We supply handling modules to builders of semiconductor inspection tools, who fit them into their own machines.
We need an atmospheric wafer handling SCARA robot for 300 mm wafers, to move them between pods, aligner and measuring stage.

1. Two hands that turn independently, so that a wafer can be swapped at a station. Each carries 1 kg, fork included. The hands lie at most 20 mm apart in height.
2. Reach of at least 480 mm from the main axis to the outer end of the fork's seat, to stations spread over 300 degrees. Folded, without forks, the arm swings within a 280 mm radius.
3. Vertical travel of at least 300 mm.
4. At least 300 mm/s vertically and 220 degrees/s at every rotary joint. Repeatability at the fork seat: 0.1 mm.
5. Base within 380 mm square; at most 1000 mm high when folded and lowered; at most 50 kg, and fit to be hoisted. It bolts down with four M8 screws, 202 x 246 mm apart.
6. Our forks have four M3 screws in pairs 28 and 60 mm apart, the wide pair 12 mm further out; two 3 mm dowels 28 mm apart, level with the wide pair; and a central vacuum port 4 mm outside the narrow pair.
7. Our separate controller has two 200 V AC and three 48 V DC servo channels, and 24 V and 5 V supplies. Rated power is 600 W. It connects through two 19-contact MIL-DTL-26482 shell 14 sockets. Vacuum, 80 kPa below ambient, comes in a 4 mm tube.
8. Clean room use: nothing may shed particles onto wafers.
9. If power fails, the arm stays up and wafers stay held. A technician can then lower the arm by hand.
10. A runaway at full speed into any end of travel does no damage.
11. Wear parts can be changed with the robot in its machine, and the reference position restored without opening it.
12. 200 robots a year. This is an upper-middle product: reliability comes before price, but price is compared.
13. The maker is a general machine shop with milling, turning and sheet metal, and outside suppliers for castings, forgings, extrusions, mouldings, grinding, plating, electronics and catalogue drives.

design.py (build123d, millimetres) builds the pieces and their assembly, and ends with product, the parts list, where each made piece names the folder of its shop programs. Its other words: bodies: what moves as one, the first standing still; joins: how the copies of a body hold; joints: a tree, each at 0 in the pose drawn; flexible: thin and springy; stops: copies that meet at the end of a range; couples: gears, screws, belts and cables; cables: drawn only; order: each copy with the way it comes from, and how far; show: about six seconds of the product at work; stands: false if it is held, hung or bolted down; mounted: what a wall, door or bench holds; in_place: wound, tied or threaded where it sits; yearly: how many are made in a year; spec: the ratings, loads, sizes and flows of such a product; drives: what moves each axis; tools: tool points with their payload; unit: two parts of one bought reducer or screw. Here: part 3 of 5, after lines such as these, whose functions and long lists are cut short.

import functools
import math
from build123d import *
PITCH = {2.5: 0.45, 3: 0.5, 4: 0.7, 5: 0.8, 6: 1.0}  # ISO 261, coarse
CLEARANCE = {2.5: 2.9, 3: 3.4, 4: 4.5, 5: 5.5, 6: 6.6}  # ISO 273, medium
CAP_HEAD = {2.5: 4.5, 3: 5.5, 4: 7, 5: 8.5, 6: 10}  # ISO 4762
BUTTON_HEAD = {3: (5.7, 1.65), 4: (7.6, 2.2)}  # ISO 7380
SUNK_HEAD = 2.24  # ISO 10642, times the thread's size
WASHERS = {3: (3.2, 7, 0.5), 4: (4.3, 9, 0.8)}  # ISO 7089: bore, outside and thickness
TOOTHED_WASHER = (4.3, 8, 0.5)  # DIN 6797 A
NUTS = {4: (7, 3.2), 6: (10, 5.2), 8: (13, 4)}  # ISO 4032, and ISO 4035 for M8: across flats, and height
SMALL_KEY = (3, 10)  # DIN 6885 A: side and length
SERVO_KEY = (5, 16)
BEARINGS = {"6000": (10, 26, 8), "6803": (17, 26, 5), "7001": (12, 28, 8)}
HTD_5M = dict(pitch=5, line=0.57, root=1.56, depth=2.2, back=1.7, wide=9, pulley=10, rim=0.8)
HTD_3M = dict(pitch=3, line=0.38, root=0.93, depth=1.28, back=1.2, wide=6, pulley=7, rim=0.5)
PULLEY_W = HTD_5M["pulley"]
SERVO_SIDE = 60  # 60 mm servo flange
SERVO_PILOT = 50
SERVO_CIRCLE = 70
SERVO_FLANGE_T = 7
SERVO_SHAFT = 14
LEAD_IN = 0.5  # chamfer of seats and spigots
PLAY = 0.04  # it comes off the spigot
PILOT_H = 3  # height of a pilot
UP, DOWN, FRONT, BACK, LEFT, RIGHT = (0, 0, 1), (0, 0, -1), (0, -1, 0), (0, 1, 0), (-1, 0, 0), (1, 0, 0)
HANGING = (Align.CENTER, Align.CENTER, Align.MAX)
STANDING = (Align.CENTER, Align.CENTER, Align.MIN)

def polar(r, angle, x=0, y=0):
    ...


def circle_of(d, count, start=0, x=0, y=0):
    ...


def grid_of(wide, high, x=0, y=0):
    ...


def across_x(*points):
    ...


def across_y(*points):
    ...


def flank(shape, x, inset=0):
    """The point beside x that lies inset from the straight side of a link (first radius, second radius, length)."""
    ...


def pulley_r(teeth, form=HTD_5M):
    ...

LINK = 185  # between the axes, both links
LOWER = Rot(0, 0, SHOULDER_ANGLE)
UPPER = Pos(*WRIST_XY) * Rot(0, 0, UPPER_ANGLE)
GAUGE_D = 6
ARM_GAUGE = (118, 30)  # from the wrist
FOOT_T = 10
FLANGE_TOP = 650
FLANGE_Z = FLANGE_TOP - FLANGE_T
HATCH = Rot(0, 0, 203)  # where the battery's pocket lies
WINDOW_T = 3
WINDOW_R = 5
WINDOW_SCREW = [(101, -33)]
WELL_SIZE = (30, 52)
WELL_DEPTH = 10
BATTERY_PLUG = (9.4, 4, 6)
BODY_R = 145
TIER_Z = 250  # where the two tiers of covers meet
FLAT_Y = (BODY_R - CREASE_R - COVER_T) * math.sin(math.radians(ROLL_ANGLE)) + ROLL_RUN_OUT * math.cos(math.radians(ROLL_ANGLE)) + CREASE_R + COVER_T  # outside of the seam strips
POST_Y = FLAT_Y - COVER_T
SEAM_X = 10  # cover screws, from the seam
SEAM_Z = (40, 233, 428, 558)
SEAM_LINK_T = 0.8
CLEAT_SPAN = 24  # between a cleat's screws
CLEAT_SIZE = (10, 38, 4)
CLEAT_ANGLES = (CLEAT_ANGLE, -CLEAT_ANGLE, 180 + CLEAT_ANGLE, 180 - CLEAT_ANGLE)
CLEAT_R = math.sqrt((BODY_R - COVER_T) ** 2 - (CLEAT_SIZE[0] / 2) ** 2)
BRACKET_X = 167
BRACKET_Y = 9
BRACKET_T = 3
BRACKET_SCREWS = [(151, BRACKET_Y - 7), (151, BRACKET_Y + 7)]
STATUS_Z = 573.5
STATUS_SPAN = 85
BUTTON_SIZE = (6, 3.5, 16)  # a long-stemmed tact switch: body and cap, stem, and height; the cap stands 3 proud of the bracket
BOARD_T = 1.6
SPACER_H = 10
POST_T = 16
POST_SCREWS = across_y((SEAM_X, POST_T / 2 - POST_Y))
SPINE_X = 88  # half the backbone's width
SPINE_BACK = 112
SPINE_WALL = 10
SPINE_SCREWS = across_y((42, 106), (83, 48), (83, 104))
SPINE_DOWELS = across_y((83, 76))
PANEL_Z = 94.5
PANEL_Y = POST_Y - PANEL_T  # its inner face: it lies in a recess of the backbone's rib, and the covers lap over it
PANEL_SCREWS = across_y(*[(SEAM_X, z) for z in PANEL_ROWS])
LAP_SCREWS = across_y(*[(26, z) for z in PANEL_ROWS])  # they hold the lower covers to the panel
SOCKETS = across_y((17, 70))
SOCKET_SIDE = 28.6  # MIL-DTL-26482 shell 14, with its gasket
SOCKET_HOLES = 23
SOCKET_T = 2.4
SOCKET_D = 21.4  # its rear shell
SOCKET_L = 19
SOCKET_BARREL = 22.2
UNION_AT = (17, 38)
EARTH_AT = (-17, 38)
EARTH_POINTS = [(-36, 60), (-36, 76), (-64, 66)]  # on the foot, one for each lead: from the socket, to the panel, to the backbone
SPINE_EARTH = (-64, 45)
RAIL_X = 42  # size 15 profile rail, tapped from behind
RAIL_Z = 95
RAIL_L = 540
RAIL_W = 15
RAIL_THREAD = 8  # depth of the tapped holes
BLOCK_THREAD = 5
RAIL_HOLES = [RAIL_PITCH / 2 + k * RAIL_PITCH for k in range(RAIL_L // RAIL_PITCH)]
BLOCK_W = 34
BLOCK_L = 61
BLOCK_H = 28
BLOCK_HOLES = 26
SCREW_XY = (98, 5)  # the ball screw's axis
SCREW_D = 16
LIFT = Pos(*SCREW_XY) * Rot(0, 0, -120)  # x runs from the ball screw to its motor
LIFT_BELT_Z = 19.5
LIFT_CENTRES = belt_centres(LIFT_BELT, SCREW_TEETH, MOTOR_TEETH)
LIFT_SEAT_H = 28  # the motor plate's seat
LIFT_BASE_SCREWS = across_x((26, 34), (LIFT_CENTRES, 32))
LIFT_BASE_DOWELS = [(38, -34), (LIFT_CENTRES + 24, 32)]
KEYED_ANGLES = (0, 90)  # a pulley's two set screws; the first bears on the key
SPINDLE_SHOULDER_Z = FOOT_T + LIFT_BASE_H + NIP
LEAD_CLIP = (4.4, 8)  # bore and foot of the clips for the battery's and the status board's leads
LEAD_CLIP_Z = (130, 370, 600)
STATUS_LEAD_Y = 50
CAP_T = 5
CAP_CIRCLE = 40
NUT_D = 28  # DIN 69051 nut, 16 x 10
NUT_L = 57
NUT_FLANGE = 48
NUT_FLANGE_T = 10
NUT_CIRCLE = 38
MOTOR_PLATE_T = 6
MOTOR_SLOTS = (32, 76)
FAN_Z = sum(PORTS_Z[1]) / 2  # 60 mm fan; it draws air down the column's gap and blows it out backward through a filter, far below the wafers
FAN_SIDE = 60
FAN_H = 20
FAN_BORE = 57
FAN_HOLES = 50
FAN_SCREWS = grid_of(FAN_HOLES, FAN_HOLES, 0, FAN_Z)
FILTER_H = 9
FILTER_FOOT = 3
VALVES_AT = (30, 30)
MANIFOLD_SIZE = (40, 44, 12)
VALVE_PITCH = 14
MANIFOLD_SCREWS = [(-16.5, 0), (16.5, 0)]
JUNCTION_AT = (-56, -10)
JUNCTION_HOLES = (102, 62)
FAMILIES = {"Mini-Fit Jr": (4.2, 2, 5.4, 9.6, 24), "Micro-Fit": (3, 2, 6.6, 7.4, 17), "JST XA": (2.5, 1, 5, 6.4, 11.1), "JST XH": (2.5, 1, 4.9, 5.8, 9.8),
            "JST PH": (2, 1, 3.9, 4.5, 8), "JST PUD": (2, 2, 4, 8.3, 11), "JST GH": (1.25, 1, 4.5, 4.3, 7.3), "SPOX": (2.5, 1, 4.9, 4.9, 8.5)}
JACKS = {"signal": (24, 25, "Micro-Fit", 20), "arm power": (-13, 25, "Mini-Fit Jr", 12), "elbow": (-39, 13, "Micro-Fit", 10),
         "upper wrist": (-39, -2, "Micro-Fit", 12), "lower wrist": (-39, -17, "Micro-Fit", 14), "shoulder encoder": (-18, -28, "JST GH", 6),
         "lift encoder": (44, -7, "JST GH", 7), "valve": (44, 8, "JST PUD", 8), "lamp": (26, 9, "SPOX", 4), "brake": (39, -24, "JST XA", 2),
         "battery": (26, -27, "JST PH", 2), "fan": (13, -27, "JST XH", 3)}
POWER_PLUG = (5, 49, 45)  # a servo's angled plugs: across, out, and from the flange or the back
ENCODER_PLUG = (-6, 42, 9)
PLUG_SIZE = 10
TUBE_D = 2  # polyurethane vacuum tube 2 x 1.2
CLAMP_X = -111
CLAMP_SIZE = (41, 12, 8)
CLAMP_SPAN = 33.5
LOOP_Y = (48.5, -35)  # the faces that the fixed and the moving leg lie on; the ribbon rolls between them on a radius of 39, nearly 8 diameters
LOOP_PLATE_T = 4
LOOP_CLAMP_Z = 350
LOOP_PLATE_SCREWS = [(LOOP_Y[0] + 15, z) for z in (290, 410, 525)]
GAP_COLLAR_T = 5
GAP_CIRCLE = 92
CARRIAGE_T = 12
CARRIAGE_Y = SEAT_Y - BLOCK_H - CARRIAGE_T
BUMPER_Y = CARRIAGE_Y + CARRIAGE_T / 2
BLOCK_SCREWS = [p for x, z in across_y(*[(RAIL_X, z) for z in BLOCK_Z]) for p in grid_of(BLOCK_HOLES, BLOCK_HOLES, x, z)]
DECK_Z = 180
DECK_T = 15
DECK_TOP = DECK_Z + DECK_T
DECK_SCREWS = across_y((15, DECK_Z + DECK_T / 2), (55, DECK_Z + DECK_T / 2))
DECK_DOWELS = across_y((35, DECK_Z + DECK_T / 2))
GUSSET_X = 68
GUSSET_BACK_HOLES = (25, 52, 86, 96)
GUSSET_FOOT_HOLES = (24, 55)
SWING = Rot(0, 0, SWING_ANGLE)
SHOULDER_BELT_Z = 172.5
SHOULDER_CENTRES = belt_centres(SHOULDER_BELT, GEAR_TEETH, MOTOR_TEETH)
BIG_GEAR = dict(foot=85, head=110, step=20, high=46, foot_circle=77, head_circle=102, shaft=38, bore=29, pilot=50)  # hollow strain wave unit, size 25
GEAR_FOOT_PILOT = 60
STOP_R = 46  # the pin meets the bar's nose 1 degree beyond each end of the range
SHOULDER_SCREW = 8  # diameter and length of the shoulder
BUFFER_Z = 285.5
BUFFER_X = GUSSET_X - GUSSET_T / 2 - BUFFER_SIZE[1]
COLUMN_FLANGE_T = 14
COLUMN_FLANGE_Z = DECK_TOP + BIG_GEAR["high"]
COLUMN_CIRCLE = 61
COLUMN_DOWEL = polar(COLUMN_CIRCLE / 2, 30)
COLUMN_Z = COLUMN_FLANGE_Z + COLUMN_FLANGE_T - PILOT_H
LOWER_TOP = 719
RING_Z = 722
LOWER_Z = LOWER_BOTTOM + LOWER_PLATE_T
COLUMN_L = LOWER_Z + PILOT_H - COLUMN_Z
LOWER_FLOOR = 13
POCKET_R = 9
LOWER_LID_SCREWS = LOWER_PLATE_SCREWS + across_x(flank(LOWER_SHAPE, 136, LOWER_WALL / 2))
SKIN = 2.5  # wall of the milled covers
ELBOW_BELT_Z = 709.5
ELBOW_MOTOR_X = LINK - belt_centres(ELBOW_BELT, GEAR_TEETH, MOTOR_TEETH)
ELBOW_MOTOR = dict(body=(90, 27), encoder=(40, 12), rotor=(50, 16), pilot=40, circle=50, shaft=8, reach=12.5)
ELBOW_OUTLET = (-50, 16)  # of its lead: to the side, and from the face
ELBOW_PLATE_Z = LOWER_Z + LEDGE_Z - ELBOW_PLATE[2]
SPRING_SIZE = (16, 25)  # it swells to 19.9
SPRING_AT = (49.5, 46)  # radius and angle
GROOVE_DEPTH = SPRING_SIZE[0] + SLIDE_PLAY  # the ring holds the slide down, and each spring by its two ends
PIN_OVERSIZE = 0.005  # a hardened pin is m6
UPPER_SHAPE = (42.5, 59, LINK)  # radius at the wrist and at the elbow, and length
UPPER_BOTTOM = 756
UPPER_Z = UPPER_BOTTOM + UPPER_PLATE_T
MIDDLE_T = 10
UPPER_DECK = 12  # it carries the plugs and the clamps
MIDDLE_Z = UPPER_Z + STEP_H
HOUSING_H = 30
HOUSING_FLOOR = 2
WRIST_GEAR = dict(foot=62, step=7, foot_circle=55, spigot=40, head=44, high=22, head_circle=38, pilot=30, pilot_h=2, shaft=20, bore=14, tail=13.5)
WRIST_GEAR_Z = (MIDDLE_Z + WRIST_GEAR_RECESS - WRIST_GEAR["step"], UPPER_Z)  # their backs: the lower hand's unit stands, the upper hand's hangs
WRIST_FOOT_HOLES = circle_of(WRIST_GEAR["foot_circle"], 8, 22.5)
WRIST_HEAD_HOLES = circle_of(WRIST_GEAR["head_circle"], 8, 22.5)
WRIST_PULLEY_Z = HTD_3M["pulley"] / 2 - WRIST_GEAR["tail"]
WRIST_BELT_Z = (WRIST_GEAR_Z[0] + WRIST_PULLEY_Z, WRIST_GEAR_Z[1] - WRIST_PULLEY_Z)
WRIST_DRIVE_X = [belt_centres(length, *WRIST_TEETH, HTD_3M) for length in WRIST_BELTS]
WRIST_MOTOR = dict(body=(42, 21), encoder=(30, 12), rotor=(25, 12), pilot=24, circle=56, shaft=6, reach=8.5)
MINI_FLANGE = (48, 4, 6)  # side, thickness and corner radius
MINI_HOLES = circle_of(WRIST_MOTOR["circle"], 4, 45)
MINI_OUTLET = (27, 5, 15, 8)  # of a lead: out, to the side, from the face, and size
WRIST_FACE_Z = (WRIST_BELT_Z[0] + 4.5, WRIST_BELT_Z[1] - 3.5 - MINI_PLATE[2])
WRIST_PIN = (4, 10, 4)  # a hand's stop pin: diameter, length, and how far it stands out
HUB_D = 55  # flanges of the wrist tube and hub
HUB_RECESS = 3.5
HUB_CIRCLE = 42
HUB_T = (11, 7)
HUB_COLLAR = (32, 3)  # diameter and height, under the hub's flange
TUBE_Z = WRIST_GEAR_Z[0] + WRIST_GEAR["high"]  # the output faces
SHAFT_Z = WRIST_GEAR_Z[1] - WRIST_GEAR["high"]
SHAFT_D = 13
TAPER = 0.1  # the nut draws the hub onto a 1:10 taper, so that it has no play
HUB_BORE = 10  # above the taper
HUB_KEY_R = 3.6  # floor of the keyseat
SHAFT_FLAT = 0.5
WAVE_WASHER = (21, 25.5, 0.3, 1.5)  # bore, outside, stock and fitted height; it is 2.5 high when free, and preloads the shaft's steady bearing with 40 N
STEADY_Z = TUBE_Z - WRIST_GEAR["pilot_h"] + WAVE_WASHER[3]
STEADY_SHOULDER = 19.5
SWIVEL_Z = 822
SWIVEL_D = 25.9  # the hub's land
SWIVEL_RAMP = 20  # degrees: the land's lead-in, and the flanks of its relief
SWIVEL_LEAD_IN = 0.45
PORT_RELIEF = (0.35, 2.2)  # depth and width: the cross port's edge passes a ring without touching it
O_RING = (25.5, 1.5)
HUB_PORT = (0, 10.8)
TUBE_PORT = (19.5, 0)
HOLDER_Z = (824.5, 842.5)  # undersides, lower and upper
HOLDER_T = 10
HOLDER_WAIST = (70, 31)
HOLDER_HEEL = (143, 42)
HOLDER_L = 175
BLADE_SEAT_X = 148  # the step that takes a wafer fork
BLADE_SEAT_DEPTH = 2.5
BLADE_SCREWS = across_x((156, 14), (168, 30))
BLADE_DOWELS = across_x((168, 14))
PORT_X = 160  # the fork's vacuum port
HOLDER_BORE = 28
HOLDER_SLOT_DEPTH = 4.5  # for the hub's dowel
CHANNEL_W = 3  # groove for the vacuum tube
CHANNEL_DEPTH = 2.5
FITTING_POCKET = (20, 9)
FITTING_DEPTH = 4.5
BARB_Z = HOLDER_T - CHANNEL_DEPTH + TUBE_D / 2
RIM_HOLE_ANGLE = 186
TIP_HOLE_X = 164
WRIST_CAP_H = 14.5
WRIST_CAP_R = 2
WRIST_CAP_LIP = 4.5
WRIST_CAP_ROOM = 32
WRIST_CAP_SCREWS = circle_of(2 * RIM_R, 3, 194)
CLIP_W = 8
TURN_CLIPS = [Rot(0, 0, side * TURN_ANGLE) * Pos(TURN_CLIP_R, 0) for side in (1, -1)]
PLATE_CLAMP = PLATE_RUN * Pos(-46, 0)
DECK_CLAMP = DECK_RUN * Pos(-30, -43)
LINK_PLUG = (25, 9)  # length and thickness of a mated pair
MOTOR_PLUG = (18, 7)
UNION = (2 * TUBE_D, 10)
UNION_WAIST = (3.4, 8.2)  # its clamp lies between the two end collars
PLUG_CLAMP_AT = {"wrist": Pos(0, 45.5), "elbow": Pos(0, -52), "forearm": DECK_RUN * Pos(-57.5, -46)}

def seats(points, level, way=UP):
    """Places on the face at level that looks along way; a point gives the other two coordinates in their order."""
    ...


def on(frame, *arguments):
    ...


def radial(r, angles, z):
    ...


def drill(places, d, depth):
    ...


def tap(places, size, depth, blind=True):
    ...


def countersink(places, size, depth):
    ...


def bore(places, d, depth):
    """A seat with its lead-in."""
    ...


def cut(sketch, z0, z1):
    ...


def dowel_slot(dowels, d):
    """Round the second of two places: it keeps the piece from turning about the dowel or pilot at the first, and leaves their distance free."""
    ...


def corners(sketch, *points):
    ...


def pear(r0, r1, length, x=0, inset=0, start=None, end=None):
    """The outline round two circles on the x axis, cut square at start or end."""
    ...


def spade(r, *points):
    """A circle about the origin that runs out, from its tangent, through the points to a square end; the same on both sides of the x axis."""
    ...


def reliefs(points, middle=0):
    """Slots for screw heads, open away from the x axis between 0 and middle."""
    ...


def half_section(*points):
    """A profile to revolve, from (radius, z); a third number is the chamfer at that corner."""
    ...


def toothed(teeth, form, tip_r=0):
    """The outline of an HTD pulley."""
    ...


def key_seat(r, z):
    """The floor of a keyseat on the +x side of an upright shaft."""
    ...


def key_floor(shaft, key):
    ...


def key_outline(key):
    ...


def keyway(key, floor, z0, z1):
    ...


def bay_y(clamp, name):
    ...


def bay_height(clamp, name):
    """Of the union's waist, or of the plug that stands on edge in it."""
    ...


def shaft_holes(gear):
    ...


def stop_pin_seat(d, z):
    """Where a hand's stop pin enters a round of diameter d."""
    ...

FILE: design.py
def swivel_land():
    """The hub's sealing land from the bottom up, as (radius, z): its lead-in, the relief round the cross port, and its end under the collar."""
    face, land, run, (deep, wide) = HOLDER_Z[1] + HUB_RECESS, SWIVEL_D / 2, 1 / math.tan(math.radians(SWIVEL_RAMP)), PORT_RELIEF
    start, below, above = STEADY_Z + BEARINGS["6803"][2] + 1 - face, SWIVEL_Z - wide / 2 - face, SWIVEL_Z + wide / 2 - face
    return [(land - SWIVEL_LEAD_IN, start), (land, start + run * SWIVEL_LEAD_IN), (land, below - run * deep), (land - deep, below), (land - deep, above),
            (land, above + run * deep), (land, -HUB_T[1] - HUB_COLLAR[1])]


def make_wrist_hub():
    """It carries the upper holder on its face at z = 0, and runs in the wrist tube's O-rings and steady bearing."""
    face, journal, hub, land = HOLDER_Z[1] + HUB_RECESS, BEARINGS["6803"][0] / 2, (HUB_D - PLAY) / 2, SWIVEL_D / 2
    bottom, collar, swivel = STEADY_Z - face, -HUB_T[1] - HUB_COLLAR[1], SWIVEL_Z - face
    shoulder = bottom + BEARINGS["6803"][2]
    with BuildPart() as part:
        revolve(half_section((HUB_BORE / 2, 0), (HUB_BORE / 2, bottom + (SHAFT_D - HUB_BORE) / TAPER), (SHAFT_D / 2, bottom),
                             (journal, bottom, LEAD_IN), (journal, shoulder), (STEADY_SHOULDER / 2, shoulder),
                             (STEADY_SHOULDER / 2, shoulder + 1), *swivel_land(), (HUB_COLLAR[0] / 2, collar),
                             (HUB_COLLAR[0] / 2, -HUB_T[1]), (hub, -HUB_T[1]), (hub, 0, LEAD_IN)), Axis.Z)
        keyway(SMALL_KEY, HUB_KEY_R, bottom, 0)
        tap(seats(circle_of(HUB_CIRCLE, 4, 45), 0), 4, HUB_T[1], blind=False)
        drill(seats([polar(HUB_CIRCLE / 2, 90)], 0), 3, HUB_T[1])
        drill(seats([HUB_PORT], 0), 3, 4)  # the lower hand's vacuum goes down here
        drill(seats([HUB_PORT], 0), 3 - PITCH[3], 1.5 - swivel)
        drill(radial(land, [90], swivel), 2, land - HUB_PORT[1])
    return part.part


def holder_slot():
    return dowel_slot([(0, 0), polar(HUB_CIRCLE / 2, 90)], 3)


def make_blade_holder():
    r = UPPER_SHAPE[0]
    with BuildPart() as holder:
        with BuildSketch() as plan:
            add(spade(r, HOLDER_WAIST, HOLDER_HEEL, (HOLDER_L, HOLDER_HEEL[1])))
            fillet(corners(plan, *across_x(HOLDER_WAIST)), POCKET_R)
        extrude(amount=HOLDER_T, dir=UP)
        with Locations((BLADE_SEAT_X, 0)):
            Box(HOLDER_L, HOLDER_L, BLADE_SEAT_DEPTH, align=(Align.MIN, Align.CENTER, Align.MIN), mode=Mode.SUBTRACT)
        with BuildSketch(Plane.XY.offset(HOLDER_T)):  # for the vacuum tube
            SlotCenterPoint((PORT_X / 2, 0), (PORT_X, 0), CHANNEL_W)
        extrude(amount=-CHANNEL_DEPTH, mode=Mode.SUBTRACT)
        with BuildSketch(Plane.XY.offset(HOLDER_T)):  # for its fittings
            with Locations((PORT_X - FITTING_POCKET[0] / 4, 0), (TUBE_PORT[0] + FITTING_POCKET[0] / 2, 0)):
                SlotOverall(*FITTING_POCKET)
        extrude(amount=-FITTING_DEPTH, mode=Mode.SUBTRACT)
        with BuildSketch():
            Circle(HOLDER_BORE / 2)
            SlotCenterPoint((TUBE_PORT[0] / 2, 0), TUBE_PORT, FITTING_POCKET[1])
        extrude(amount=HOLDER_T, mode=Mode.SUBTRACT)
        bore(seats([(0, 0)], 0, DOWN), HUB_D, HUB_RECESS)
        countersink(seats(circle_of(HUB_CIRCLE, 4, 45), HOLDER_T), 4, HOLDER_T)
        cut(holder_slot(), HUB_RECESS, HUB_RECESS + HOLDER_SLOT_DEPTH)
        drill(seats(BLADE_DOWELS, HOLDER_T), 3, HOLDER_T)
        drill(seats([ARM_GAUGE], HOLDER_T), GAUGE_D, HOLDER_T)
        tap(seats(WRIST_CAP_SCREWS + BLADE_SCREWS + [(PORT_X, 0)], HOLDER_T), 3, HOLDER_T, blind=False)
        drill(radial(r, [RIM_HOLE_ANGLE], HOLDER_T / 2), 3.2, 6)
        for way in (FRONT, BACK):
            drill(seats([(TIP_HOLE_X, (HOLDER_T + BLADE_SEAT_DEPTH) / 2)], HOLDER_HEEL[1] * way[1], way), 2, 6)
    return holder.part


def make_wrist_cap():
    r = UPPER_SHAPE[0]
    with BuildPart() as cap:
        revolve(half_section((WRIST_CAP_ROOM, 0, LEAD_IN), (r, 0), (r, WRIST_CAP_H), (0, WRIST_CAP_H), (0, WRIST_CAP_H - SKIN),
                             (WRIST_CAP_ROOM, WRIST_CAP_H - SKIN)), Axis.Z)
        fillet(cap.edges().filter_by(GeomType.CIRCLE).group_by(Axis.Z)[-1], WRIST_CAP_R)
        cut(reliefs(WRIST_CAP_SCREWS), WRIST_CAP_LIP, WRIST_CAP_H)
        drill(seats(WRIST_CAP_SCREWS, WRIST_CAP_LIP), CLEARANCE[3], WRIST_CAP_LIP)
    return cap.part


# ---------------------------------------------------------------- bought parts
PULLEY_HUB_R = 13
PULLEY_HUB_Z = 11
SERVO_KEY_SEAT = key_seat(key_floor(SERVO_SHAFT, SERVO_KEY), 19)
SPINDLE_JOURNAL = 10
SPINDLE_KEY_SEAT = key_seat(key_floor(SPINDLE_JOURNAL, SMALL_KEY), LIFT_BELT_Z)
NIPPLE_H = 7


@functools.cache
def screw(standard, size, length):
    r, tip = size / 2, 0.6 * PITCH[size]
    if standard == "ISO4762":
        top, head = size, [(r, 0), (CAP_HEAD[size] / 2, 0), (CAP_HEAD[size] / 2, size, size / 10)]
    elif standard == "ISO7380":
        d, top = BUTTON_HEAD[size]
        head = [(r, 0), (d / 2, 0), (d / 2, 0.15 * top), (0.45 * d, 0.4 * top), (0.2 * d + 0.3, top)]
    elif standard == "ISO10642":
        top, head = 0, [(r, r - size * SUNK_HEAD / 2), (size * SUNK_HEAD / 2, 0)]
    else:
        top, head = 0, [(r, 0)]
    with BuildPart() as part:
        revolve(half_section((0, -length), (r, -length, tip), *head, (0, top)), Axis.Z)
        with BuildSketch(Plane.XY.offset(top)):
            RegularPolygon({"ISO4762": 0.4, "ISO4026": 0.25}.get(standard, 0.3) * size, 6, major_radius=False)
        extrude(amount=-0.4 * size, mode=Mode.SUBTRACT)
    return part.part


@functools.cache
def standard_part(name):
    standard, size = name.split()
    with BuildPart() as part:
        if standard in ("ISO2338", "ISO8734"):
            d, length = map(int, size.split("x"))
            r = (d + PIN_OVERSIZE * (standard == "ISO8734")) / 2
            revolve(half_section((0, 0), (r, 0, d / 10), (r, length, d / 10), (0, length)), Axis.Z)
        elif standard == "DIN6885":
            side, _, length = map(int, size.split("x"))
            extrude(key_outline((side, length)), side)
        elif standard == "DIN6797":
            inner, outer, thick = TOOTHED_WASHER
            Cylinder(outer / 2, thick, align=STANDING)
            Hole(inner / 2)
            with PolarLocations(outer / 2, 8):
                Box(2, 1.2, 2 * thick, mode=Mode.SUBTRACT)
        elif standard in ("ISO4032", "ISO4035"):
            d = int(size[1])
            flats, high = NUTS[d]
            with BuildSketch():
                RegularPolygon(flats / 2, 6, major_radius=False)
            extrude(amount=high)
            revolve(half_section((d / 2, 0), (0.6 * flats, 0, 0.1 * flats), (0.6 * flats, high, 0.1 * flats), (d / 2, high)), Axis.Z, mode=Mode.INTERSECT)
        elif standard == "ISO7089":
            inner, outer, thick = WASHERS[int(size[1])]
            revolve(half_section((inner / 2, 0), (outer / 2, 0), (outer / 2, thick), (inner / 2, thick)), Axis.Z)
        else:
            add(screw(standard, *map(int, size[1:].split("x"))))
    return part.part

@functools.cache
def bearing_ring(number, outer):
    # The outer ring is drawn as one with its balls and shields
    inside, outside, wide = BEARINGS[number]
    race, rim = (inside + 0.32 * (outside - inside)) / 2 + 0.03 * outer, (outside if outer else inside) / 2
    with BuildPart() as ring:
        revolve(half_section((rim, 0, 0.3), (race + 0.2 * outer, 0), (race, wide / 2 - 1), (race - 0.7, wide / 2), (race, wide / 2 + 1),
                             (race + 0.2 * outer, wide), (rim, wide, 0.3)), Axis.Z)
    return ring.part


def servo_flange():
    with BuildSketch() as flange:
        RectangleRounded(SERVO_SIDE, SERVO_SIDE, 5)
        with PolarLocations(SERVO_CIRCLE / 2, 4, 45):
            Circle(CLEARANCE[4] / 2, mode=Mode.SUBTRACT)
    return flange.sketch


def servo_stator(length):
    """Housing, windings, encoder and plugs. The flange's face lies at z = 0 and the shaft leaves upward."""
    cap = 2 * ENCODER_PLUG[2]
    with BuildPart() as motor:
        extrude(servo_flange(), -SERVO_FLANGE_T)
        Cylinder((SERVO_PILOT - PLAY) / 2, PILOT_H, align=STANDING)
        with BuildSketch(Plane.XY.offset(-SERVO_FLANGE_T)):
            Rectangle(SERVO_SIDE, SERVO_SIDE)
            with Locations(*grid_of(SERVO_SIDE, SERVO_SIDE)):
                RectangleRounded(21, 21, 5, mode=Mode.SUBTRACT)
        extrude(amount=SERVO_FLANGE_T + cap - length)
        with Locations((0, 0, -length)):
            Cylinder(26, cap, align=STANDING)
        for (x, out, _), z in ((POWER_PLUG, -POWER_PLUG[2]), (ENCODER_PLUG, ENCODER_PLUG[2] - length)):
            with Locations((x, 0, z)):
                Box(PLUG_SIZE, out + 4, PLUG_SIZE, align=(Align.CENTER, Align.MIN, Align.CENTER))
        revolve(half_section((0, PILOT_H), (7.05, PILOT_H), (7.05, -12), (15.5, -12), (15.5, cap + 6 - length), (7.05, cap + 6 - length), (7.05, 12 - length),
                             (18, 12 - length), (18, 4 - length), (0, 4 - length)), Axis.Z, mode=Mode.SUBTRACT)
    return motor.part


def shaft_flat(d, start, length, depth):
    with Locations((d / 2 - depth, 0, start)):
        Box(d, d, length, align=(Align.MIN, Align.CENTER, Align.MIN), mode=Mode.SUBTRACT)


def servo_rotor(length):
    """Shaft, magnets and code disc."""
    back = 2 * ENCODER_PLUG[2] + 6.1 - length
    with BuildPart() as rotor:
        revolve(half_section((0, 30), (7, 30, LEAD_IN), (7, -12.1), (15, -12.1), (15, back), (7, back), (7, 8 - length), (17, 8 - length), (17, 7 - length),
                             (0, 7 - length)), Axis.Z)
        extrude(SERVO_KEY_SEAT * key_outline(SERVO_KEY), SERVO_KEY[0], mode=Mode.SUBTRACT)
    return rotor.part


def flat_inside(motor, gap):
    """A flat servo's shaft, magnets and code disc, grown by gap. The motor's face lies at z = 0."""
    (_, length), (encoder, behind), (rotor, active), shaft = motor["body"], motor["encoder"], motor["rotor"], motor["shaft"] / 2 + gap / 8
    back, disc = 4 - length, -length - behind / 2
    return half_section((0, motor["reach"]), (shaft, motor["reach"], 0.3), (shaft, back + active + gap), (rotor / 2 + gap, back + active + gap),
                        (rotor / 2 + gap, back - gap), (shaft, back - gap), (shaft, disc + 1 + gap), (encoder / 3 + gap, disc + 1 + gap),
                        (encoder / 3 + gap, disc - gap), (0, disc - gap))


def flat_stator(motor):
    """The case of a flat servo, with its pilot ring and its encoder."""
    (d, length), (encoder, behind), pilot = motor["body"], motor["encoder"], motor["pilot"] / 2
    revolve(half_section((0, 0), (pilot - 2, 0), (pilot - 2, 1), (pilot, 1), (pilot, 0), (d / 2, 0), (d / 2, -length, LEAD_IN), (encoder / 2, -length),
                         (encoder / 2, -length - behind, LEAD_IN), (0, -length - behind)), Axis.Z)
    revolve(flat_inside(motor, 0.4), Axis.Z, mode=Mode.SUBTRACT)


def flat_rotor(motor):
    with BuildPart() as rotor:
        revolve(flat_inside(motor, 0), Axis.Z)
        shaft_flat(motor["shaft"], 2, motor["reach"], SHAFT_FLAT)
    return rotor.part


def elbow_stator():
    with BuildPart() as motor:
        with Locations((0, ELBOW_OUTLET[0] - PLUG_SIZE / 2, -ELBOW_OUTLET[1])):
            Box(PLUG_SIZE, 2 * PLUG_SIZE, PLUG_SIZE, align=(Align.CENTER, Align.MIN, Align.CENTER))
        flat_stator(ELBOW_MOTOR)
        drill(seats(circle_of(ELBOW_MOTOR["circle"], 4), 0), 4, 6.3)
    return motor.part


def wrist_stator():
    (side, thick, corner), (out, aside, back, size) = MINI_FLANGE, MINI_OUTLET
    with BuildPart() as motor:
        with BuildSketch():
            RectangleRounded(side, side, corner)
        extrude(amount=-thick)
        with Locations((out + size / 2, aside, -back)):
            Box(2 * size, size, size, align=(Align.MAX, Align.CENTER, Align.CENTER))
        flat_stator(WRIST_MOTOR)
        drill(seats(MINI_HOLES, 0), 3, thick)
    return motor.part


WRIST_RACE = [(14, 8.5), (16, 10.5), (14, 12.5)]  # of the crossed roller bearing


def wrist_gear_case():
    """The circular spline with the bearing's inner race. Its back lies at z = 0."""
    gear = WRIST_GEAR
    shaft, spigot, foot = gear["shaft"] / 2 + 0.05, (gear["spigot"] - PLAY) / 2, (gear["foot"] - PLAY) / 2
    with BuildPart() as case:
        revolve(half_section((shaft, -gear["pilot_h"]), (spigot, -gear["pilot_h"], LEAD_IN), (spigot, 0), (foot, 0, LEAD_IN), (foot, gear["step"], LEAD_IN),
                             (14, gear["step"]), *WRIST_RACE, (14, 14), (shaft, 14), (shaft, 5), (14, 5), (14, 1), (shaft, 1)), Axis.Z)
        drill(seats(WRIST_FOOT_HOLES, gear["step"]), CLEARANCE[3], gear["step"])
    return case.part


def wrist_gear_output():
    """The flexspline's flange with the bearing's outer race."""
    gear = WRIST_GEAR
    shaft, low, high, floor = gear["shaft"] / 2 + 0.05, gear["step"] + 0.5, gear["high"], gear["high"] - gear["pilot_h"]
    with BuildPart() as output:
        revolve(half_section(*[(r + 0.08, z) for r, z in ((14, low), *WRIST_RACE, (14, 14.1))], (shaft, 14.1), (shaft, floor), (gear["pilot"] / 2, floor),
                             (gear["pilot"] / 2, high, LEAD_IN), (gear["head"] / 2, high, LEAD_IN), (gear["head"] / 2, low)), Axis.Z)
        drill(seats(WRIST_HEAD_HOLES, high), 3, 8)
    return output.part


def wrist_wave_generator():
    # The hollow shaft with the wave generator, which is drawn round
    gear = WRIST_GEAR
    shaft, inner, top = gear["shaft"] / 2 - 0.01, gear["bore"] / 2, gear["high"] - gear["pilot_h"] - 0.5
    with BuildPart() as generator:
        revolve(half_section((inner, -gear["tail"]), (shaft, -gear["tail"], LEAD_IN), (shaft, 1.1), (13.9, 1.1), (13.9, 4.9), (shaft, 4.9), (shaft, top),
                             (inner, top)), Axis.Z)
        with PolarLocations(0, 2, angular_range=2 * KEYED_ANGLES[1]):
            shaft_flat(gear["shaft"], -gear["tail"], HTD_3M["pulley"], SHAFT_FLAT)
    return generator.part


def wave_washer():  # drawn with straight flanks
    inner, outer, stock, high = WAVE_WASHER
    crests = [(k * outer / 4, (high - stock + 0.2) * (k % 2) - 0.1) for k in range(-3, 4)]
    with BuildPart() as washer:
        with BuildSketch(Plane.XZ):
            Polygon(*crests, *[(x, z + stock) for x, z in crests[::-1]], align=None)
        extrude(amount=outer, both=True)
        revolve(half_section((inner / 2, -1), (outer / 2, -1), (outer / 2, high + 1), (inner / 2, high + 1)), Axis.Z, mode=Mode.INTERSECT)
    return washer.part


def o_ring():
    with BuildPart() as ring:
        Torus(sum(O_RING) / 2, O_RING[1] / 2)
    return ring.part


def gear_outline(gear):
    """Where the fixed and the turning half of a strain wave unit meet: the race of its crossed roller bearing."""
    race, step = min(gear["foot"], gear["head"]) / 2 - 9, gear["step"]
    return [(race, step), (race, step + 3), (race + 2, step + 5), (race, step + 7), (race, step + 10)]


def gear_case(gear):
    """The circular spline with the bearing's inner race. It stands on z = 0."""
    shaft, step, pilot = gear["shaft"] / 2 + 0.05, gear["step"], (GEAR_FOOT_PILOT - PLAY) / 2
    with BuildPart() as case:
        revolve(half_section((shaft, -PILOT_H), (pilot, -PILOT_H, LEAD_IN), (pilot, 0), (gear["foot"] / 2, 0, LEAD_IN), (gear["foot"] / 2, step),
                             *gear_outline(gear),
                             (shaft, step + 10), (shaft, step), (shaft + 8, step), (shaft + 8, 5), (shaft, 5)), Axis.Z)
        if gear is BIG_GEAR:
            drill(seats(circle_of(gear["foot_circle"], 8, 22.5), 0, DOWN), 4, 12)
        else:
            drill(seats(circle_of(gear["foot_circle"], 8, 22.5), step), CLEARANCE[3], step)
    return case.part


def gear_output(gear):
    """The flexspline's flange with the bearing's outer race."""
    shaft, step, high, pilot = gear["shaft"] / 2 + 0.05, gear["step"], gear["high"], (gear["pilot"] - PLAY) / 2
    race = [(r + 0.08, z) for r, z in gear_outline(gear)[1:-1]]
    with BuildPart() as output:
        revolve(half_section((race[0][0], step + 0.5), *race, (race[0][0], step + 10.1), (shaft, step + 10.1), (shaft, high + PILOT_H),
                             (pilot, high + PILOT_H, LEAD_IN), (pilot, high),
                             (gear["head"] / 2, high, LEAD_IN), (gear["head"] / 2, step + 0.5)), Axis.Z)
        drill(seats(circle_of(gear["head_circle"], 8, 22.5), high), 4 if gear is BIG_GEAR else 3, 10)
    return output.part


def gear_input(gear, bottom):
    # The hollow shaft with the wave generator, which is drawn round
    shaft, inner, step = gear["shaft"] / 2 - 0.01, gear["bore"] / 2, gear["step"]
    with BuildPart() as generator:
        revolve(half_section((inner, bottom), (shaft, bottom), (shaft, 5.1), (shaft + 7.9, 5.1), (shaft + 7.9, step - 0.1), (shaft, step - 0.1),
                             (shaft, gear["high"] + 2), (inner, gear["high"] + 2)), Axis.Z)
        drill(seats(shaft_holes(gear), bottom, DOWN), 3, 8)
    return generator.part


def timing_pulley(teeth, hole, form=HTD_5M, flanged=True, hub=0, key=None, size=4, angles=(0,)):
    """The middle of the teeth lies at z = 0; the set screws come in at the angles, in the hub if there is one."""
    r, half = pulley_r(teeth, form), form["pulley"] / 2
    with BuildPart() as pulley:
        extrude(toothed(teeth, form), half, both=True)
        if flanged:
            with Locations(*[(0, 0, side * (half + form["rim"] / 2)) for side in (-1, 1)]):
                Cylinder(r + form["back"], form["rim"])
        if hub:
            with Locations((0, 0, half)):
                Cylinder(PULLEY_HUB_R, 2 * hub - 2 * half, align=STANDING)
        Hole(hole / 2)
        if key:
            keyway(key, key_floor(hole, key), -2 * half, 2 * (half + hub))
        drill(radial(r, angles, hub), size, r)
    return pulley.part


def timing_belt(teeth_a, teeth_b, centres, form=HTD_5M):  # teeth on the straight runs only
    shape, tooth = (pulley_r(teeth_a, form) + 0.02, pulley_r(teeth_b, form) + 0.02, centres), 0.9 * form["root"]
    with BuildPart() as belt:
        with BuildSketch():
            add(pear(*shape, inset=-form["back"]))
            add(pear(*shape), mode=Mode.SUBTRACT)
            with Locations(*across_x(*[flank(shape, x, tooth / 3) for x in range(round(shape[0] * 0.9), round(centres - shape[1] * 0.6), form["pitch"])])):
                Circle(tooth)
        extrude(amount=form["wide"] / 2, both=True)
    return belt.part


def rail():
    with BuildPart() as bar:
        with BuildSketch():
            Rectangle(RAIL_W, RAIL_W, align=(Align.CENTER, Align.MAX))
            with Locations(*across_y((RAIL_W / 2, -9))):
                RegularPolygon(2.5, 4, mode=Mode.SUBTRACT)
        extrude(amount=RAIL_L)
        drill(seats([(0, z) for z in RAIL_HOLES], 0, BACK), 5, RAIL_THREAD)
    return bar.part


def rail_block():
    with BuildPart() as block:
        with BuildSketch():
            with Locations((0, -BLOCK_H)):
                Rectangle(BLOCK_W, BLOCK_H - 4.3, align=(Align.CENTER, Align.MIN))
            Rectangle(RAIL_W + 0.1, RAIL_W + 0.05, align=(Align.CENTER, Align.MAX), mode=Mode.SUBTRACT)
            with Locations(*across_y((RAIL_W / 2 + 0.08, -9))):
                RegularPolygon(2.5, 4)
        extrude(amount=BLOCK_L / 2, both=True)
        drill(seats(grid_of(BLOCK_HOLES, BLOCK_HOLES), -BLOCK_H, FRONT), 4, BLOCK_THREAD)
    return block.part


def ball_screw():
    """The shoulder that stands on the bearings lies at z = 0."""
    bottom, lock, top = [z - SPINDLE_SHOULDER_Z for z in (LIFT_BELT_Z - 6, LIFT_BELT_Z + 7.5, FLANGE_Z)]
    with BuildPart() as spindle:
        revolve(half_section((0, bottom), (5, bottom, LEAD_IN), (5, lock), (6, lock, LEAD_IN), (6, 0), (SCREW_D / 2, 0), (SCREW_D / 2, top - 10), (7, top - 10),
                             (7, top), (5, top),
                             (5, top + BEARINGS["6000"][2], LEAD_IN), (0, top + BEARINGS["6000"][2])), Axis.Z)
        extrude(Pos(0, 0, -SPINDLE_SHOULDER_Z) * SPINDLE_KEY_SEAT * key_outline(SMALL_KEY), SMALL_KEY[0], mode=Mode.SUBTRACT)
    return spindle.part


def ball_nut():
    with BuildPart() as nut:
        Cylinder(NUT_FLANGE / 2, NUT_FLANGE_T, align=HANGING)
        Cylinder(NUT_D / 2, NUT_L - NUT_FLANGE_T, align=STANDING)
        Hole(SCREW_D / 2 + 0.03)
        drill(seats(circle_of(NUT_CIRCLE, 4, 45) + across_y((NUT_CIRCLE / 2, 0)), 0), CLEARANCE[5], NUT_FLANGE_T)
    return nut.part


def lock_nut():
    with BuildPart() as nut:
        Cylinder(8.4, 4, align=HANGING)
        with BuildSketch(Plane.XY.offset(-4)):
            RegularPolygon(8.5, 6, major_radius=False)
        extrude(amount=-7)
        Hole(6)
    return nut.part


def bumper(d, high, size, stud):
    with BuildPart() as pad:
        revolve(half_section((0, -stud), (size / 2, -stud), (size / 2, 0), (d / 2, 0), (d / 2, high, 1), (0, high)), Axis.Z)
    return pad.part


def urethane_spring():
    d, length = SPRING_SIZE
    with BuildPart() as spring:
        revolve(half_section((0, 0), (d / 2, 0, 1), (d / 2, length, 1), (0, length)), Axis.Z)
    return spring.part


def shoulder_screw():
    """Its shoulder stands on z = 0."""
    r, top = (SHOULDER_SCREW - PLAY) / 2, SHOULDER_SCREW + 5.5
    with BuildPart() as part:
        revolve(half_section((0, -10), (3, -10, LEAD_IN), (3, 0), (r, 0), (r, SHOULDER_SCREW), (6.5, SHOULDER_SCREW), (6.5, top, LEAD_IN), (0, top)), Axis.Z)
        with BuildSketch(Plane.XY.offset(top)):
            RegularPolygon(2, 6, major_radius=False)
        extrude(amount=-3.3, mode=Mode.SUBTRACT)
    return part.part


def fan():
    with BuildPart() as blower:
        with BuildSketch():
            RectangleRounded(FAN_SIDE, FAN_SIDE, 4)
            Circle(FAN_BORE / 2, mode=Mode.SUBTRACT)
        extrude(amount=FAN_H)
        with Locations((0, 0, 3)):
            Cylinder(13, FAN_H - 3, align=STANDING)
        with Locations((0, 0, FAN_H - 1)):
            Box(FAN_SIDE, 3, 2)
            Box(3, FAN_SIDE, 2)
        with PolarLocations(19.5, 7):
            with Locations(Pos(0, 0, FAN_H / 2) * Rot(40, 0, 0)):
                Box(15, 1, 15)
        drill(seats(grid_of(FAN_HOLES, FAN_HOLES), FAN_H), CLEARANCE[4], FAN_H)
    return blower.part


def fan_filter():  # the pleated cartridge under its grid is not drawn
    with BuildPart() as guard:
        with BuildSketch():
            RectangleRounded(FAN_SIDE, FAN_SIDE, 4)
        extrude(amount=FILTER_FOOT)
        Cylinder(FAN_SIDE / 2 - 0.2, FILTER_H, align=STANDING)
        drill(seats([(0, 0)], 0, DOWN), FAN_BORE - 1, FILTER_H - 1.5)
        with BuildSketch(Plane.XY.offset(FILTER_H)):
            with GridLocations(0, 7, 1, 8):
                Rectangle(FAN_SIDE, 5.5)
            Circle(FAN_BORE / 2 - 2, mode=Mode.INTERSECT)
        extrude(amount=-FILTER_H, mode=Mode.SUBTRACT)
        drill(seats(grid_of(FAN_HOLES, FAN_HOLES), FILTER_FOOT), CLEARANCE[4], FILTER_FOOT)
    return guard.part


def valve_manifold():
    with BuildPart() as manifold:
        Box(*MANIFOLD_SIZE, align=STANDING)
        with Locations(*[(x, y, MANIFOLD_SIZE[2]) for x, y in across_y((VALVE_PITCH / 2, -17))]):
            Cylinder(3.5, 8, align=STANDING)
        drill(seats(MANIFOLD_SCREWS, MANIFOLD_SIZE[2]), CLEARANCE[3], MANIFOLD_SIZE[2])
    return manifold.part


def block_of(wide, deep, high):
    with BuildPart() as block:
        Box(wide, deep, high, align=STANDING)
        chamfer(block.edges().group_by(Axis.Z)[-1], LEAD_IN)
    return block.part


def battery():  # two flat cells side by side; their short lead is left out and its plug drawn on the pack
    with BuildPart() as pack:
        with BuildSketch():
            RectangleRounded(WELL_SIZE[0] - 0.6, WELL_SIZE[1] - 0.6, WINDOW_R)
        extrude(amount=WELL_DEPTH - WINDOW_T - 0.4)
        fillet(pack.edges().group_by(Axis.Z)[-1], 1.5)
        with Locations((0, -WELL_SIZE[1] / 2 - BATTERY_PLUG[1])):
            Box(BATTERY_PLUG[0], 2 * BATTERY_PLUG[1], BATTERY_PLUG[2], align=(Align.CENTER, Align.MIN, Align.MIN))
    return pack.part


def plug_length(name):
    *_, family, poles = JACKS[name]
    pitch, rows, beyond, *_ = FAMILIES[family]
    return pitch * (poles / rows - 1) + beyond


def board_plug(name):  # the soldered header and its mating plug as one
    *_, deep, high = FAMILIES[JACKS[name][2]]
    with BuildPart() as plug:
        Box(plug_length(name), deep, 0.6 * high, align=STANDING)
        Box(plug_length(name) - 2, deep - 0.6, high, align=STANDING)
        with Locations((0, deep / 2, 0.4 * high)):  # the latch that keys it
            Box(3, 2, high / 2, align=STANDING)
    return plug.part


def in_line_plug(length, thick, high):  # a latched pair, drawn as one; it stands on edge
    with BuildPart() as plug:
        Box(length, thick, high, align=STANDING)
        with Locations((0, 0, high / 2)):
            Box(length / 4, thick + 1, 4)
    return plug.part


def release_button():
    side, stem, high = BUTTON_SIZE
    with BuildPart() as button:
        Box(side, side, stem, align=STANDING)
        revolve(half_section((0, 0), (stem / 2, 0), (stem / 2, high - side), (side / 2, high - side), (side / 2, high, LEAD_IN), (0, high)), Axis.Z)
    return button.part


def board_spacer(stud):
    with BuildPart() as spacer:
        with BuildSketch():
            RegularPolygon(2.75, 6, major_radius=False)
        extrude(amount=SPACER_H)
        if stud:
            Cylinder(1.5, stud, align=HANGING)
        drill(seats([(0, 0)], SPACER_H), 3, 7 if stud else SPACER_H)
    return spacer.part


def panel_socket():
    with BuildPart() as socket:
        with BuildSketch():
            RectangleRounded(SOCKET_SIDE, SOCKET_SIDE, 3)
        extrude(amount=SOCKET_T)
        Cylinder(SOCKET_BARREL / 2, 14, align=STANDING)
        Cylinder(SOCKET_D / 2, SOCKET_L, align=HANGING)
        with BuildSketch(Plane.XY.offset(14)):
            Circle(SOCKET_BARREL / 2 - 2)
            with Locations((0, SOCKET_BARREL / 2 - 2)):
                Rectangle(2, 2.5, mode=Mode.SUBTRACT)
            with Locations((0, 0), *circle_of(6.6, 6), *circle_of(12, 12, 15)):
                Circle(0.5, mode=Mode.SUBTRACT)
        extrude(amount=-9, mode=Mode.SUBTRACT)
        drill(seats(grid_of(SOCKET_HOLES, SOCKET_HOLES), SOCKET_T), 3.1, SOCKET_T)
    return socket.part


def vacuum_union():
    with BuildPart() as union:
        with BuildSketch():
            RegularPolygon(5, 6, major_radius=False)
        extrude(amount=5)
        Cylinder(4.5, 14, align=STANDING)
        Cylinder(3, 10, align=HANGING)
        Hole(1.5)
    return union.part


def vacuum_elbow():
    with BuildPart() as elbow:
        Cylinder(2.5, FITTING_DEPTH - 0.1, align=STANDING)
        Cylinder(1.5, 2.8, align=HANGING)
        with Locations(Pos(0, 0, BARB_Z - HOLDER_T + FITTING_DEPTH) * Rot(0, -90, 0)):
            Cylinder(0.75, 4, align=STANDING)
            Cylinder(0.45, 4, align=STANDING, mode=Mode.SUBTRACT)
        drill(seats([(0, 0)], -2.8, DOWN), 1.4, 6.4)
    return elbow.part


def vacuum_nipple():
    with BuildPart() as nipple:
        with BuildSketch():
            RegularPolygon(2.25, 6, major_radius=False)
        extrude(amount=3)
        Cylinder(0.75, NIPPLE_H, align=STANDING)
        Cylinder(1.5, 2.8, align=HANGING)
        Hole(0.45)
    return nipple.part


def tube_union():
    (r, half), (waist, inner) = [(d / 2, length / 2) for d, length in (UNION, UNION_WAIST)]
    with BuildPart() as union:
        revolve(half_section((TUBE_D / 2, -half), (r, -half, 0.3), (r, -inner), (waist, -inner), (waist, inner), (r, inner), (r, half, 0.3), (TUBE_D / 2, half)), Axis.Z)
    return union.part


def cable_clip(inside, foot):
    """The cables run along x; the foot lies on z = 0."""
    with BuildPart() as clip:
        with BuildSketch(Plane.YZ):
            with Locations((0, inside / 2 + 1)):
                Circle(inside / 2 + 1)
            Rectangle(foot + 4, 2, align=(Align.MAX, Align.MIN))
            with Locations((0, inside / 2 + 1)):
                Circle(inside / 2, mode=Mode.SUBTRACT)
        extrude(amount=CLIP_W / 2, both=True)
        drill(seats([(0, -foot)], 2), CLEARANCE[3], 2)
    return clip.part


# ---------------------------------------------------------------- places
FLIP = Rot(180, 0, 0)
ELBOW = LOWER * Pos(LINK, 0)
DRUM = UPPER * Pos(LINK, 0)
MOTOR_PLATES = {"lift": LIFT * Pos(LIFT_CENTRES, 0, FOOT_T + LIFT_SEAT_H), "shoulder": SWING * Pos(SHOULDER_CENTRES, 0, DECK_TOP)}
MOTORS = {**{name: place * Pos(0, 0, MOTOR_PLATE_T) * FLIP for name, place in MOTOR_PLATES.items()}, "elbow": LOWER * Pos(ELBOW_MOTOR_X, 0, ELBOW_PLATE_Z)}
MOTOR_PULLEYS = {"lift": LIFT * Pos(LIFT_CENTRES, 0, LIFT_BELT_Z), "shoulder": SWING * Pos(SHOULDER_CENTRES, 0, SHOULDER_BELT_Z),
                 "elbow": LOWER * Pos(ELBOW_MOTOR_X, 0, ELBOW_BELT_Z)}
WRIST_GEARS = [UPPER * Pos(0, 0, WRIST_GEAR_Z[0]), UPPER * Pos(0, 0, WRIST_GEAR_Z[1]) * FLIP]
WRIST_GEAR_PULLEYS = [gear * Pos(0, 0, WRIST_PULLEY_Z) for gear in WRIST_GEARS]
WRIST_MOTORS = [UPPER * Pos(x, 0, z) * turn for x, z, turn in zip(WRIST_DRIVE_X, WRIST_FACE_Z, (FLIP, Location()))]
NEAR_SEAT = UPPER * Pos(WRIST_DRIVE_X[0], 0, MIDDLE_Z + MIDDLE_T)
WRIST_PULLEYS = [UPPER * Pos(x, 0, z) for x, z in zip(WRIST_DRIVE_X, WRIST_BELT_Z)]
TUBE, SHAFT = UPPER * Pos(0, 0, TUBE_Z), UPPER * Pos(0, 0, SHAFT_Z)
TUBE_H = HOLDER_Z[0] + HUB_RECESS - TUBE_Z
TUBE_FITTING = TUBE * Pos(*TUBE_PORT, TUBE_H) * Rot(0, 0, 180)
SLIDE = ELBOW * Pos(0, 0, RING_Z - GROOVE_DEPTH)
SPRINGS = [SLIDE * Rot(0, 0, side * SPRING_AT[1]) * Pos(SPRING_AT[0], SPRING_SIZE[1] / 2, SPRING_SIZE[0] / 2) * Rot(90, 0, 0) for side in (-1, 1)]
BUFFERS = [place for way in (LEFT, RIGHT) for place in seats([(STOP_R, BUFFER_Z)], way[0] * BUFFER_X, way)]
HOLDERS = [UPPER * Pos(0, 0, z) for z in HOLDER_Z]
PANEL = Pos(0, PANEL_Y, PANEL_Z) * Rot(0, 0, 180) * Rot(90, 0, 0)
FAN = Pos(0, PANEL_Y, FAN_Z) * Rot(90, 0, 0)
LOOP_GUIDE = Pos(CLAMP_X, LOOP_Y[1], DECK_Z + DECK_T / 2) * Rot(90, 0, 0)
CLAMPS = [Pos(CLAMP_X, LOOP_Y[0], LOOP_CLAMP_Z) * Rot(90, 0, 0), Pos(CLAMP_X, LOOP_Y[1], DECK_Z + DECK_T / 2) * Rot(-90, 0, 0)]
CLEATS = [Rot(0, 0, angle) * Pos(CLEAT_R - CLEAT_SIZE[2], 0, TIER_Z) * Rot(0, 90, 0) * Rot(0, 0, 90) for angle in CLEAT_ANGLES]
JUNCTION = Pos(*JUNCTION_AT, FOOT_T + SPACER_H)
STATUS = Pos(BRACKET_X - BRACKET_T - SPACER_H - BOARD_T, BRACKET_Y, STATUS_Z) * Rot(0, 90, 0) * Rot(0, 0, 90)
STATUS_HOLES = across_x((0, STATUS_SPAN / 2))
VALVES = Pos(*VALVES_AT, FOOT_T)
FLOOR_Z = LOWER_Z + LOWER_FLOOR
ON_FLOOR, ON_PLATE, ON_DECK = LOWER * Pos(0, 0, FLOOR_Z), LOWER * Pos(0, 0, LOWER_Z), UPPER * Pos(0, 0, UPPER_Z + UPPER_DECK)
FLOOR_CLIPS = [ON_FLOOR * clip for clip in TURN_CLIPS]
LINE_CLAMPS = {"Floor": FLOOR_CLIPS[0], "Plate": ON_PLATE * PLATE_CLAMP, "Forearm": ON_DECK * DECK_CLAMP}
PLUG_CLAMPS = {clamp: (ON_DECK if clamp == "forearm" else ON_FLOOR) * place for clamp, place in PLUG_CLAMP_AT.items()}
LEAD_CLIPS = [Plane((x, y, z), UP, way).location for x, y, way in ((0, POST_T - POST_Y, BACK), (SPINE_X, STATUS_LEAD_Y, RIGHT)) for z in LEAD_CLIP_Z]
LOWER_RISER = (0, -1.45)  # the vacuum tubes in the wrist shaft
UPPER_RISER = (0, 1.45)
TUBE_FLOOR_Z = UPPER_BOTTOM - HOUSING_H + HOUSING_FLOOR + TUBE_D / 2 + 0.2


def bay(clamp, name):
    """The middle of a plug or union, and its length. The clamp holds a plug by the half whose line comes from the base."""
    length = UNION[1] if "vacuum" in name else MOTOR_PLUG[0] if clamp == "forearm" else LINK_PLUG[0]
    x = (length - UNION[1]) / 2 * (-1 if clamp == "forearm" else 1)
    return PLUG_CLAMPS[clamp] * Pos(x, bay_y(clamp, name), (UNION[0] if "vacuum" in name else bay_height(clamp, name)) / 2), length


def set_screws(frame, shaft, flat, length, z=0, angles=(0,)):
    return [frame * place for place in radial(shaft / 2 - flat + length, angles, z)]


def keyed_set_screws(frame, shaft, key, length, z=0):
    """One on the key, and one on the shaft."""
    tips = (key_floor(shaft, key) + key[0], shaft / 2)
    return [frame * radial(tip + length, [angle], z)[0] for tip, angle in zip(tips, KEYED_ANGLES)]


def pin_at(frame, d, z):
    """A hand's stop pin, from its inner end."""
    return [frame * stop_pin_seat(d - 2 * (WRIST_PIN[1] - WRIST_PIN[2]), z)[0]]


def wrist_fasteners(k, title, hand):
    return {f"{title} gear screw": ("ISO4762 M3x12", "upper link", on(WRIST_GEARS[k], WRIST_FOOT_HOLES, *((0, DOWN), (WRIST_GEAR["step"], UP))[k])),
            f"{title} gear set screw": ("ISO4026 M3x5", f"{hand} wrist input",
                                        set_screws(WRIST_GEAR_PULLEYS[k], WRIST_GEAR["shaft"], SHAFT_FLAT, 5, 0, KEYED_ANGLES)),
            f"{title} set screw": ("ISO4026 M3x4", f"{hand} wrist rotor", set_screws(WRIST_PULLEYS[k], WRIST_MOTOR["shaft"], SHAFT_FLAT, 4))}


def motor_fasteners(name, body):
    plate, title = MOTOR_PLATES[name], name.capitalize()
    return {f"{title} motor screw": ("ISO4762 M4x12", body, on(plate, circle_of(SERVO_CIRCLE, 4, 45), MOTOR_PLATE_T + SERVO_FLANGE_T)),
            f"{title} plate washer": ("ISO7089 M4", body, on(plate, grid_of(*MOTOR_SLOTS), MOTOR_PLATE_T)),
            f"{title} plate screw": ("ISO4762 M4x14", body, on(plate, grid_of(*MOTOR_SLOTS), MOTOR_PLATE_T + WASHERS[4][2]))}


# Each set of fasteners: the standard part, the body that it rides on, and its seats.
# Set screws and all screws on what moves go in with thread locker, which is not drawn
FASTENERS = {
    "Foot dowel": ("ISO2338 5x16", "frame", seats(SPINE_DOWELS, FOOT_T + 8, DOWN)),
    "Flange dowel": ("ISO2338 5x16", "frame", seats(SPINE_DOWELS, FLANGE_Z - 9)),
    "Foot screw": ("ISO10642 M6x25", "frame", seats(SPINE_SCREWS, 0, DOWN)),
    "Post screw": ("ISO10642 M4x20", "frame", seats(POST_SCREWS + [(0, BUMPER_Y)], 0, DOWN)),
    "Flange screw": ("ISO10642 M6x25", "frame", seats(SPINE_SCREWS, FLANGE_TOP)),
    "Post head screw": ("ISO10642 M4x20", "frame", seats(POST_SCREWS, FLANGE_TOP)),
    "Rail screw": ("ISO4762 M5x18", "frame", seats(across_y(*[(RAIL_X, RAIL_Z + z) for z in RAIL_HOLES]), SPINE_BACK, BACK)),
    "Lift base screw": ("ISO10642 M4x20", "frame", on(LIFT, LIFT_BASE_SCREWS, 0, DOWN)),
    "Lift base dowel": ("ISO2338 4x16", "frame", on(LIFT, LIFT_BASE_DOWELS, FOOT_T + 8, DOWN)),
    "Lead clip screw": ("ISO4762 M3x6", "frame", [place for clip in LEAD_CLIPS for place in on(clip, [(0, -LEAD_CLIP[1])], 2)]),
    "Bearing cap screw": ("ISO4762 M4x14", "frame", on(LIFT, circle_of(CAP_CIRCLE, 4, 45), SPINDLE_SHOULDER_Z + CAP_T)),
    **motor_fasteners("lift", "frame"),
    "Lift key": ("DIN6885 5x5x16", "lift rotor", [MOTORS["lift"] * SERVO_KEY_SEAT]),
    "Lift set screw": ("ISO4026 M4x4", "lift rotor", keyed_set_screws(MOTOR_PULLEYS["lift"], SERVO_SHAFT, SERVO_KEY, 4, PULLEY_HUB_Z)),
    "Spindle key": ("DIN6885 3x3x10", "ball screw", [LIFT * SPINDLE_KEY_SEAT]),
    "Spindle set screw": ("ISO4026 M4x12", "ball screw", keyed_set_screws(LIFT, SPINDLE_JOURNAL, SMALL_KEY, 12, LIFT_BELT_Z)),
    "Fan screw": ("ISO7380 M4x30", "frame", seats(FAN_SCREWS, POST_Y + FILTER_FOOT, BACK)),
    "Fan nut": ("ISO4032 M4", "frame", seats(FAN_SCREWS, PANEL_Y - FAN_H, FRONT)),
    "Manifold screw": ("ISO4762 M3x20", "frame", on(VALVES, MANIFOLD_SCREWS, MANIFOLD_SIZE[2])),
    "Junction board screw": ("ISO4762 M3x6", "frame", on(JUNCTION, grid_of(*JUNCTION_HOLES), BOARD_T)),
    "Frame earth washer": ("DIN6797 M4", "frame", seats(EARTH_POINTS, FOOT_T) + seats([SPINE_EARTH], SPINE_BACK - SPINE_WALL, FRONT)),
    "Frame earth screw": ("ISO7380 M4x8", "frame", seats(EARTH_POINTS, FOOT_T + TOOTHED_WASHER[2])
                          + seats([SPINE_EARTH], SPINE_BACK - SPINE_WALL - TOOTHED_WASHER[2], FRONT)),
    "Loop plate screw": ("ISO4762 M4x12", "frame", seats(LOOP_PLATE_SCREWS, -SPINE_X - LOOP_PLATE_T, LEFT)),
    "Fixed clamp screw": ("ISO4762 M3x12", "frame", on(CLAMPS[0], across_y((CLAMP_SPAN / 2, 0)), CLAMP_SIZE[2])),
    "Gap ring screw": ("ISO4762 M3x12", "frame", seats(circle_of(GAP_CIRCLE, 4), FLANGE_Z - GAP_COLLAR_T, DOWN)),
    "Window screw": ("ISO7380 M3x10", "frame", on(HATCH, WINDOW_SCREW, FLANGE_TOP)),
    "Front cover screw": ("ISO7380 M4x10", "frame", seats(across_y(*[(SEAM_X, z) for z in SEAM_Z]), -FLAT_Y - SEAM_LINK_T, FRONT)),
    "Back cover screw": ("ISO7380 M4x8", "frame", seats(across_y(*[(SEAM_X, z) for z in SEAM_Z[1:]]), FLAT_Y, BACK)),
    "Right cleat screw": ("ISO7380 M4x6", "frame", radial(BODY_R, CLEAT_ANGLES[:2], TIER_Z - CLEAT_SPAN / 2)),
    "Left cleat screw": ("ISO7380 M4x6", "frame", radial(BODY_R, CLEAT_ANGLES[2:], TIER_Z - CLEAT_SPAN / 2)),
    "Tier screw": ("ISO7380 M4x6", "frame", radial(BODY_R, CLEAT_ANGLES, TIER_Z + CLEAT_SPAN / 2)),
    "Panel screw": ("ISO10642 M3x8", "frame", seats(PANEL_SCREWS, POST_Y, BACK)),

    "Lap screw": ("ISO7380 M4x6", "frame", seats(LAP_SCREWS, FLAT_Y, BACK)),
    "Socket screw": ("ISO7380 M3x6", "frame", seats([p for socket in SOCKETS for p in grid_of(SOCKET_HOLES, SOCKET_HOLES, *socket)],
                                                    POST_Y + SOCKET_T, BACK)),
    "Panel earth screw": ("ISO7380 M4x8", "frame", seats([EARTH_AT], POST_Y, BACK)),
    "Panel earth washer": ("DIN6797 M4", "frame", seats([EARTH_AT], PANEL_Y, FRONT)),
    "Earth nut": ("ISO4032 M4", "frame", seats([EARTH_AT], PANEL_Y - TOOTHED_WASHER[2], FRONT)),
    "Union nut": ("ISO4032 M6", "frame", seats([UNION_AT], PANEL_Y, FRONT)),
    "Status spacer screw": ("ISO4762 M3x8", "frame", on(STATUS, STATUS_HOLES, BOARD_T + SPACER_H + BRACKET_T)),
    "Bracket screw": ("ISO10642 M3x16", "frame", seats(BRACKET_SCREWS, FLANGE_TOP)),
    "Status board screw": ("ISO7380 M3x6", "frame", on(STATUS, STATUS_HOLES, 0, DOWN)),
    "Block screw": ("ISO4762 M4x12", "carriage", seats(BLOCK_SCREWS, CARRIAGE_Y + 4.5, FRONT)),
    "Deck dowel": ("ISO2338 5x16", "carriage", seats(DECK_DOWELS, CARRIAGE_Y - 8, BACK)),
    "Deck screw": ("ISO4762 M5x20", "carriage", seats(DECK_SCREWS, CARRIAGE_Y + CARRIAGE_T - 5.5, BACK)),
    "Gusset back screw": ("ISO4762 M5x25", "carriage", seats(across_y(*[(GUSSET_X, DECK_TOP + z) for z in GUSSET_BACK_HOLES]), CARRIAGE_Y + CARRIAGE_T, BACK)),
    "Gusset foot screw": ("ISO4762 M5x25", "carriage", seats(across_y(*[(GUSSET_X, CARRIAGE_Y - y) for y in GUSSET_FOOT_HOLES]), DECK_Z, DOWN)),
    "Nut screw": ("ISO4762 M5x20", "carriage", seats(circle_of(NUT_CIRCLE, 4, 45, *SCREW_XY), DECK_Z - NUT_FLANGE_T, DOWN)),
    "Moving clamp screw": ("ISO4762 M3x16", "carriage", on(CLAMPS[1], across_y((CLAMP_SPAN / 2, 0)), CLAMP_SIZE[2])),
    "Shoulder gear screw": ("ISO4762 M4x20", "carriage", seats(circle_of(BIG_GEAR["foot_circle"], 8, 22.5), DECK_Z + 4.5, DOWN)),
    **motor_fasteners("shoulder", "carriage"),
    "Shoulder key": ("DIN6885 5x5x16", "shoulder rotor", [MOTORS["shoulder"] * SERVO_KEY_SEAT]),
    "Shoulder set screw": ("ISO4026 M4x4", "shoulder rotor", keyed_set_screws(MOTOR_PULLEYS["shoulder"], SERVO_SHAFT, SERVO_KEY, 4, PULLEY_HUB_Z)),
    "Shoulder pulley screw": ("ISO4762 M3x16", "shoulder input", seats(shaft_holes(BIG_GEAR), SHOULDER_BELT_Z - PULLEY_W / 2, DOWN)),
    "Shoulder stop pin": ("ISO8734 10x30", "lower link", on(LOWER, [(0, -STOP_R)], COLUMN_FLANGE_Z)),
    "Column flange screw": ("ISO4762 M4x16", "lower link", on(LOWER, circle_of(BIG_GEAR["head_circle"], 8, 22.5), COLUMN_FLANGE_Z + COLUMN_FLANGE_T - 4.5)),
    "Column dowel": ("ISO2338 4x12", "lower link",
                     [place for z in (COLUMN_Z, COLUMN_Z + COLUMN_L) for place in on(LOWER, [COLUMN_DOWEL], z - 6)]),
    "Column foot screw": ("ISO4762 M4x16", "lower link", on(LOWER, circle_of(COLUMN_CIRCLE, 6), COLUMN_FLANGE_Z + 4.5, DOWN)),
    "Column head screw": ("ISO4762 M4x20", "lower link", on(LOWER, circle_of(COLUMN_CIRCLE, 6), LOWER_Z + LOWER_FLOOR)),
    "Lower lid screw": ("ISO10642 M3x8", "lower link", on(LOWER, LOWER_LID_SCREWS, LOWER_TOP)),
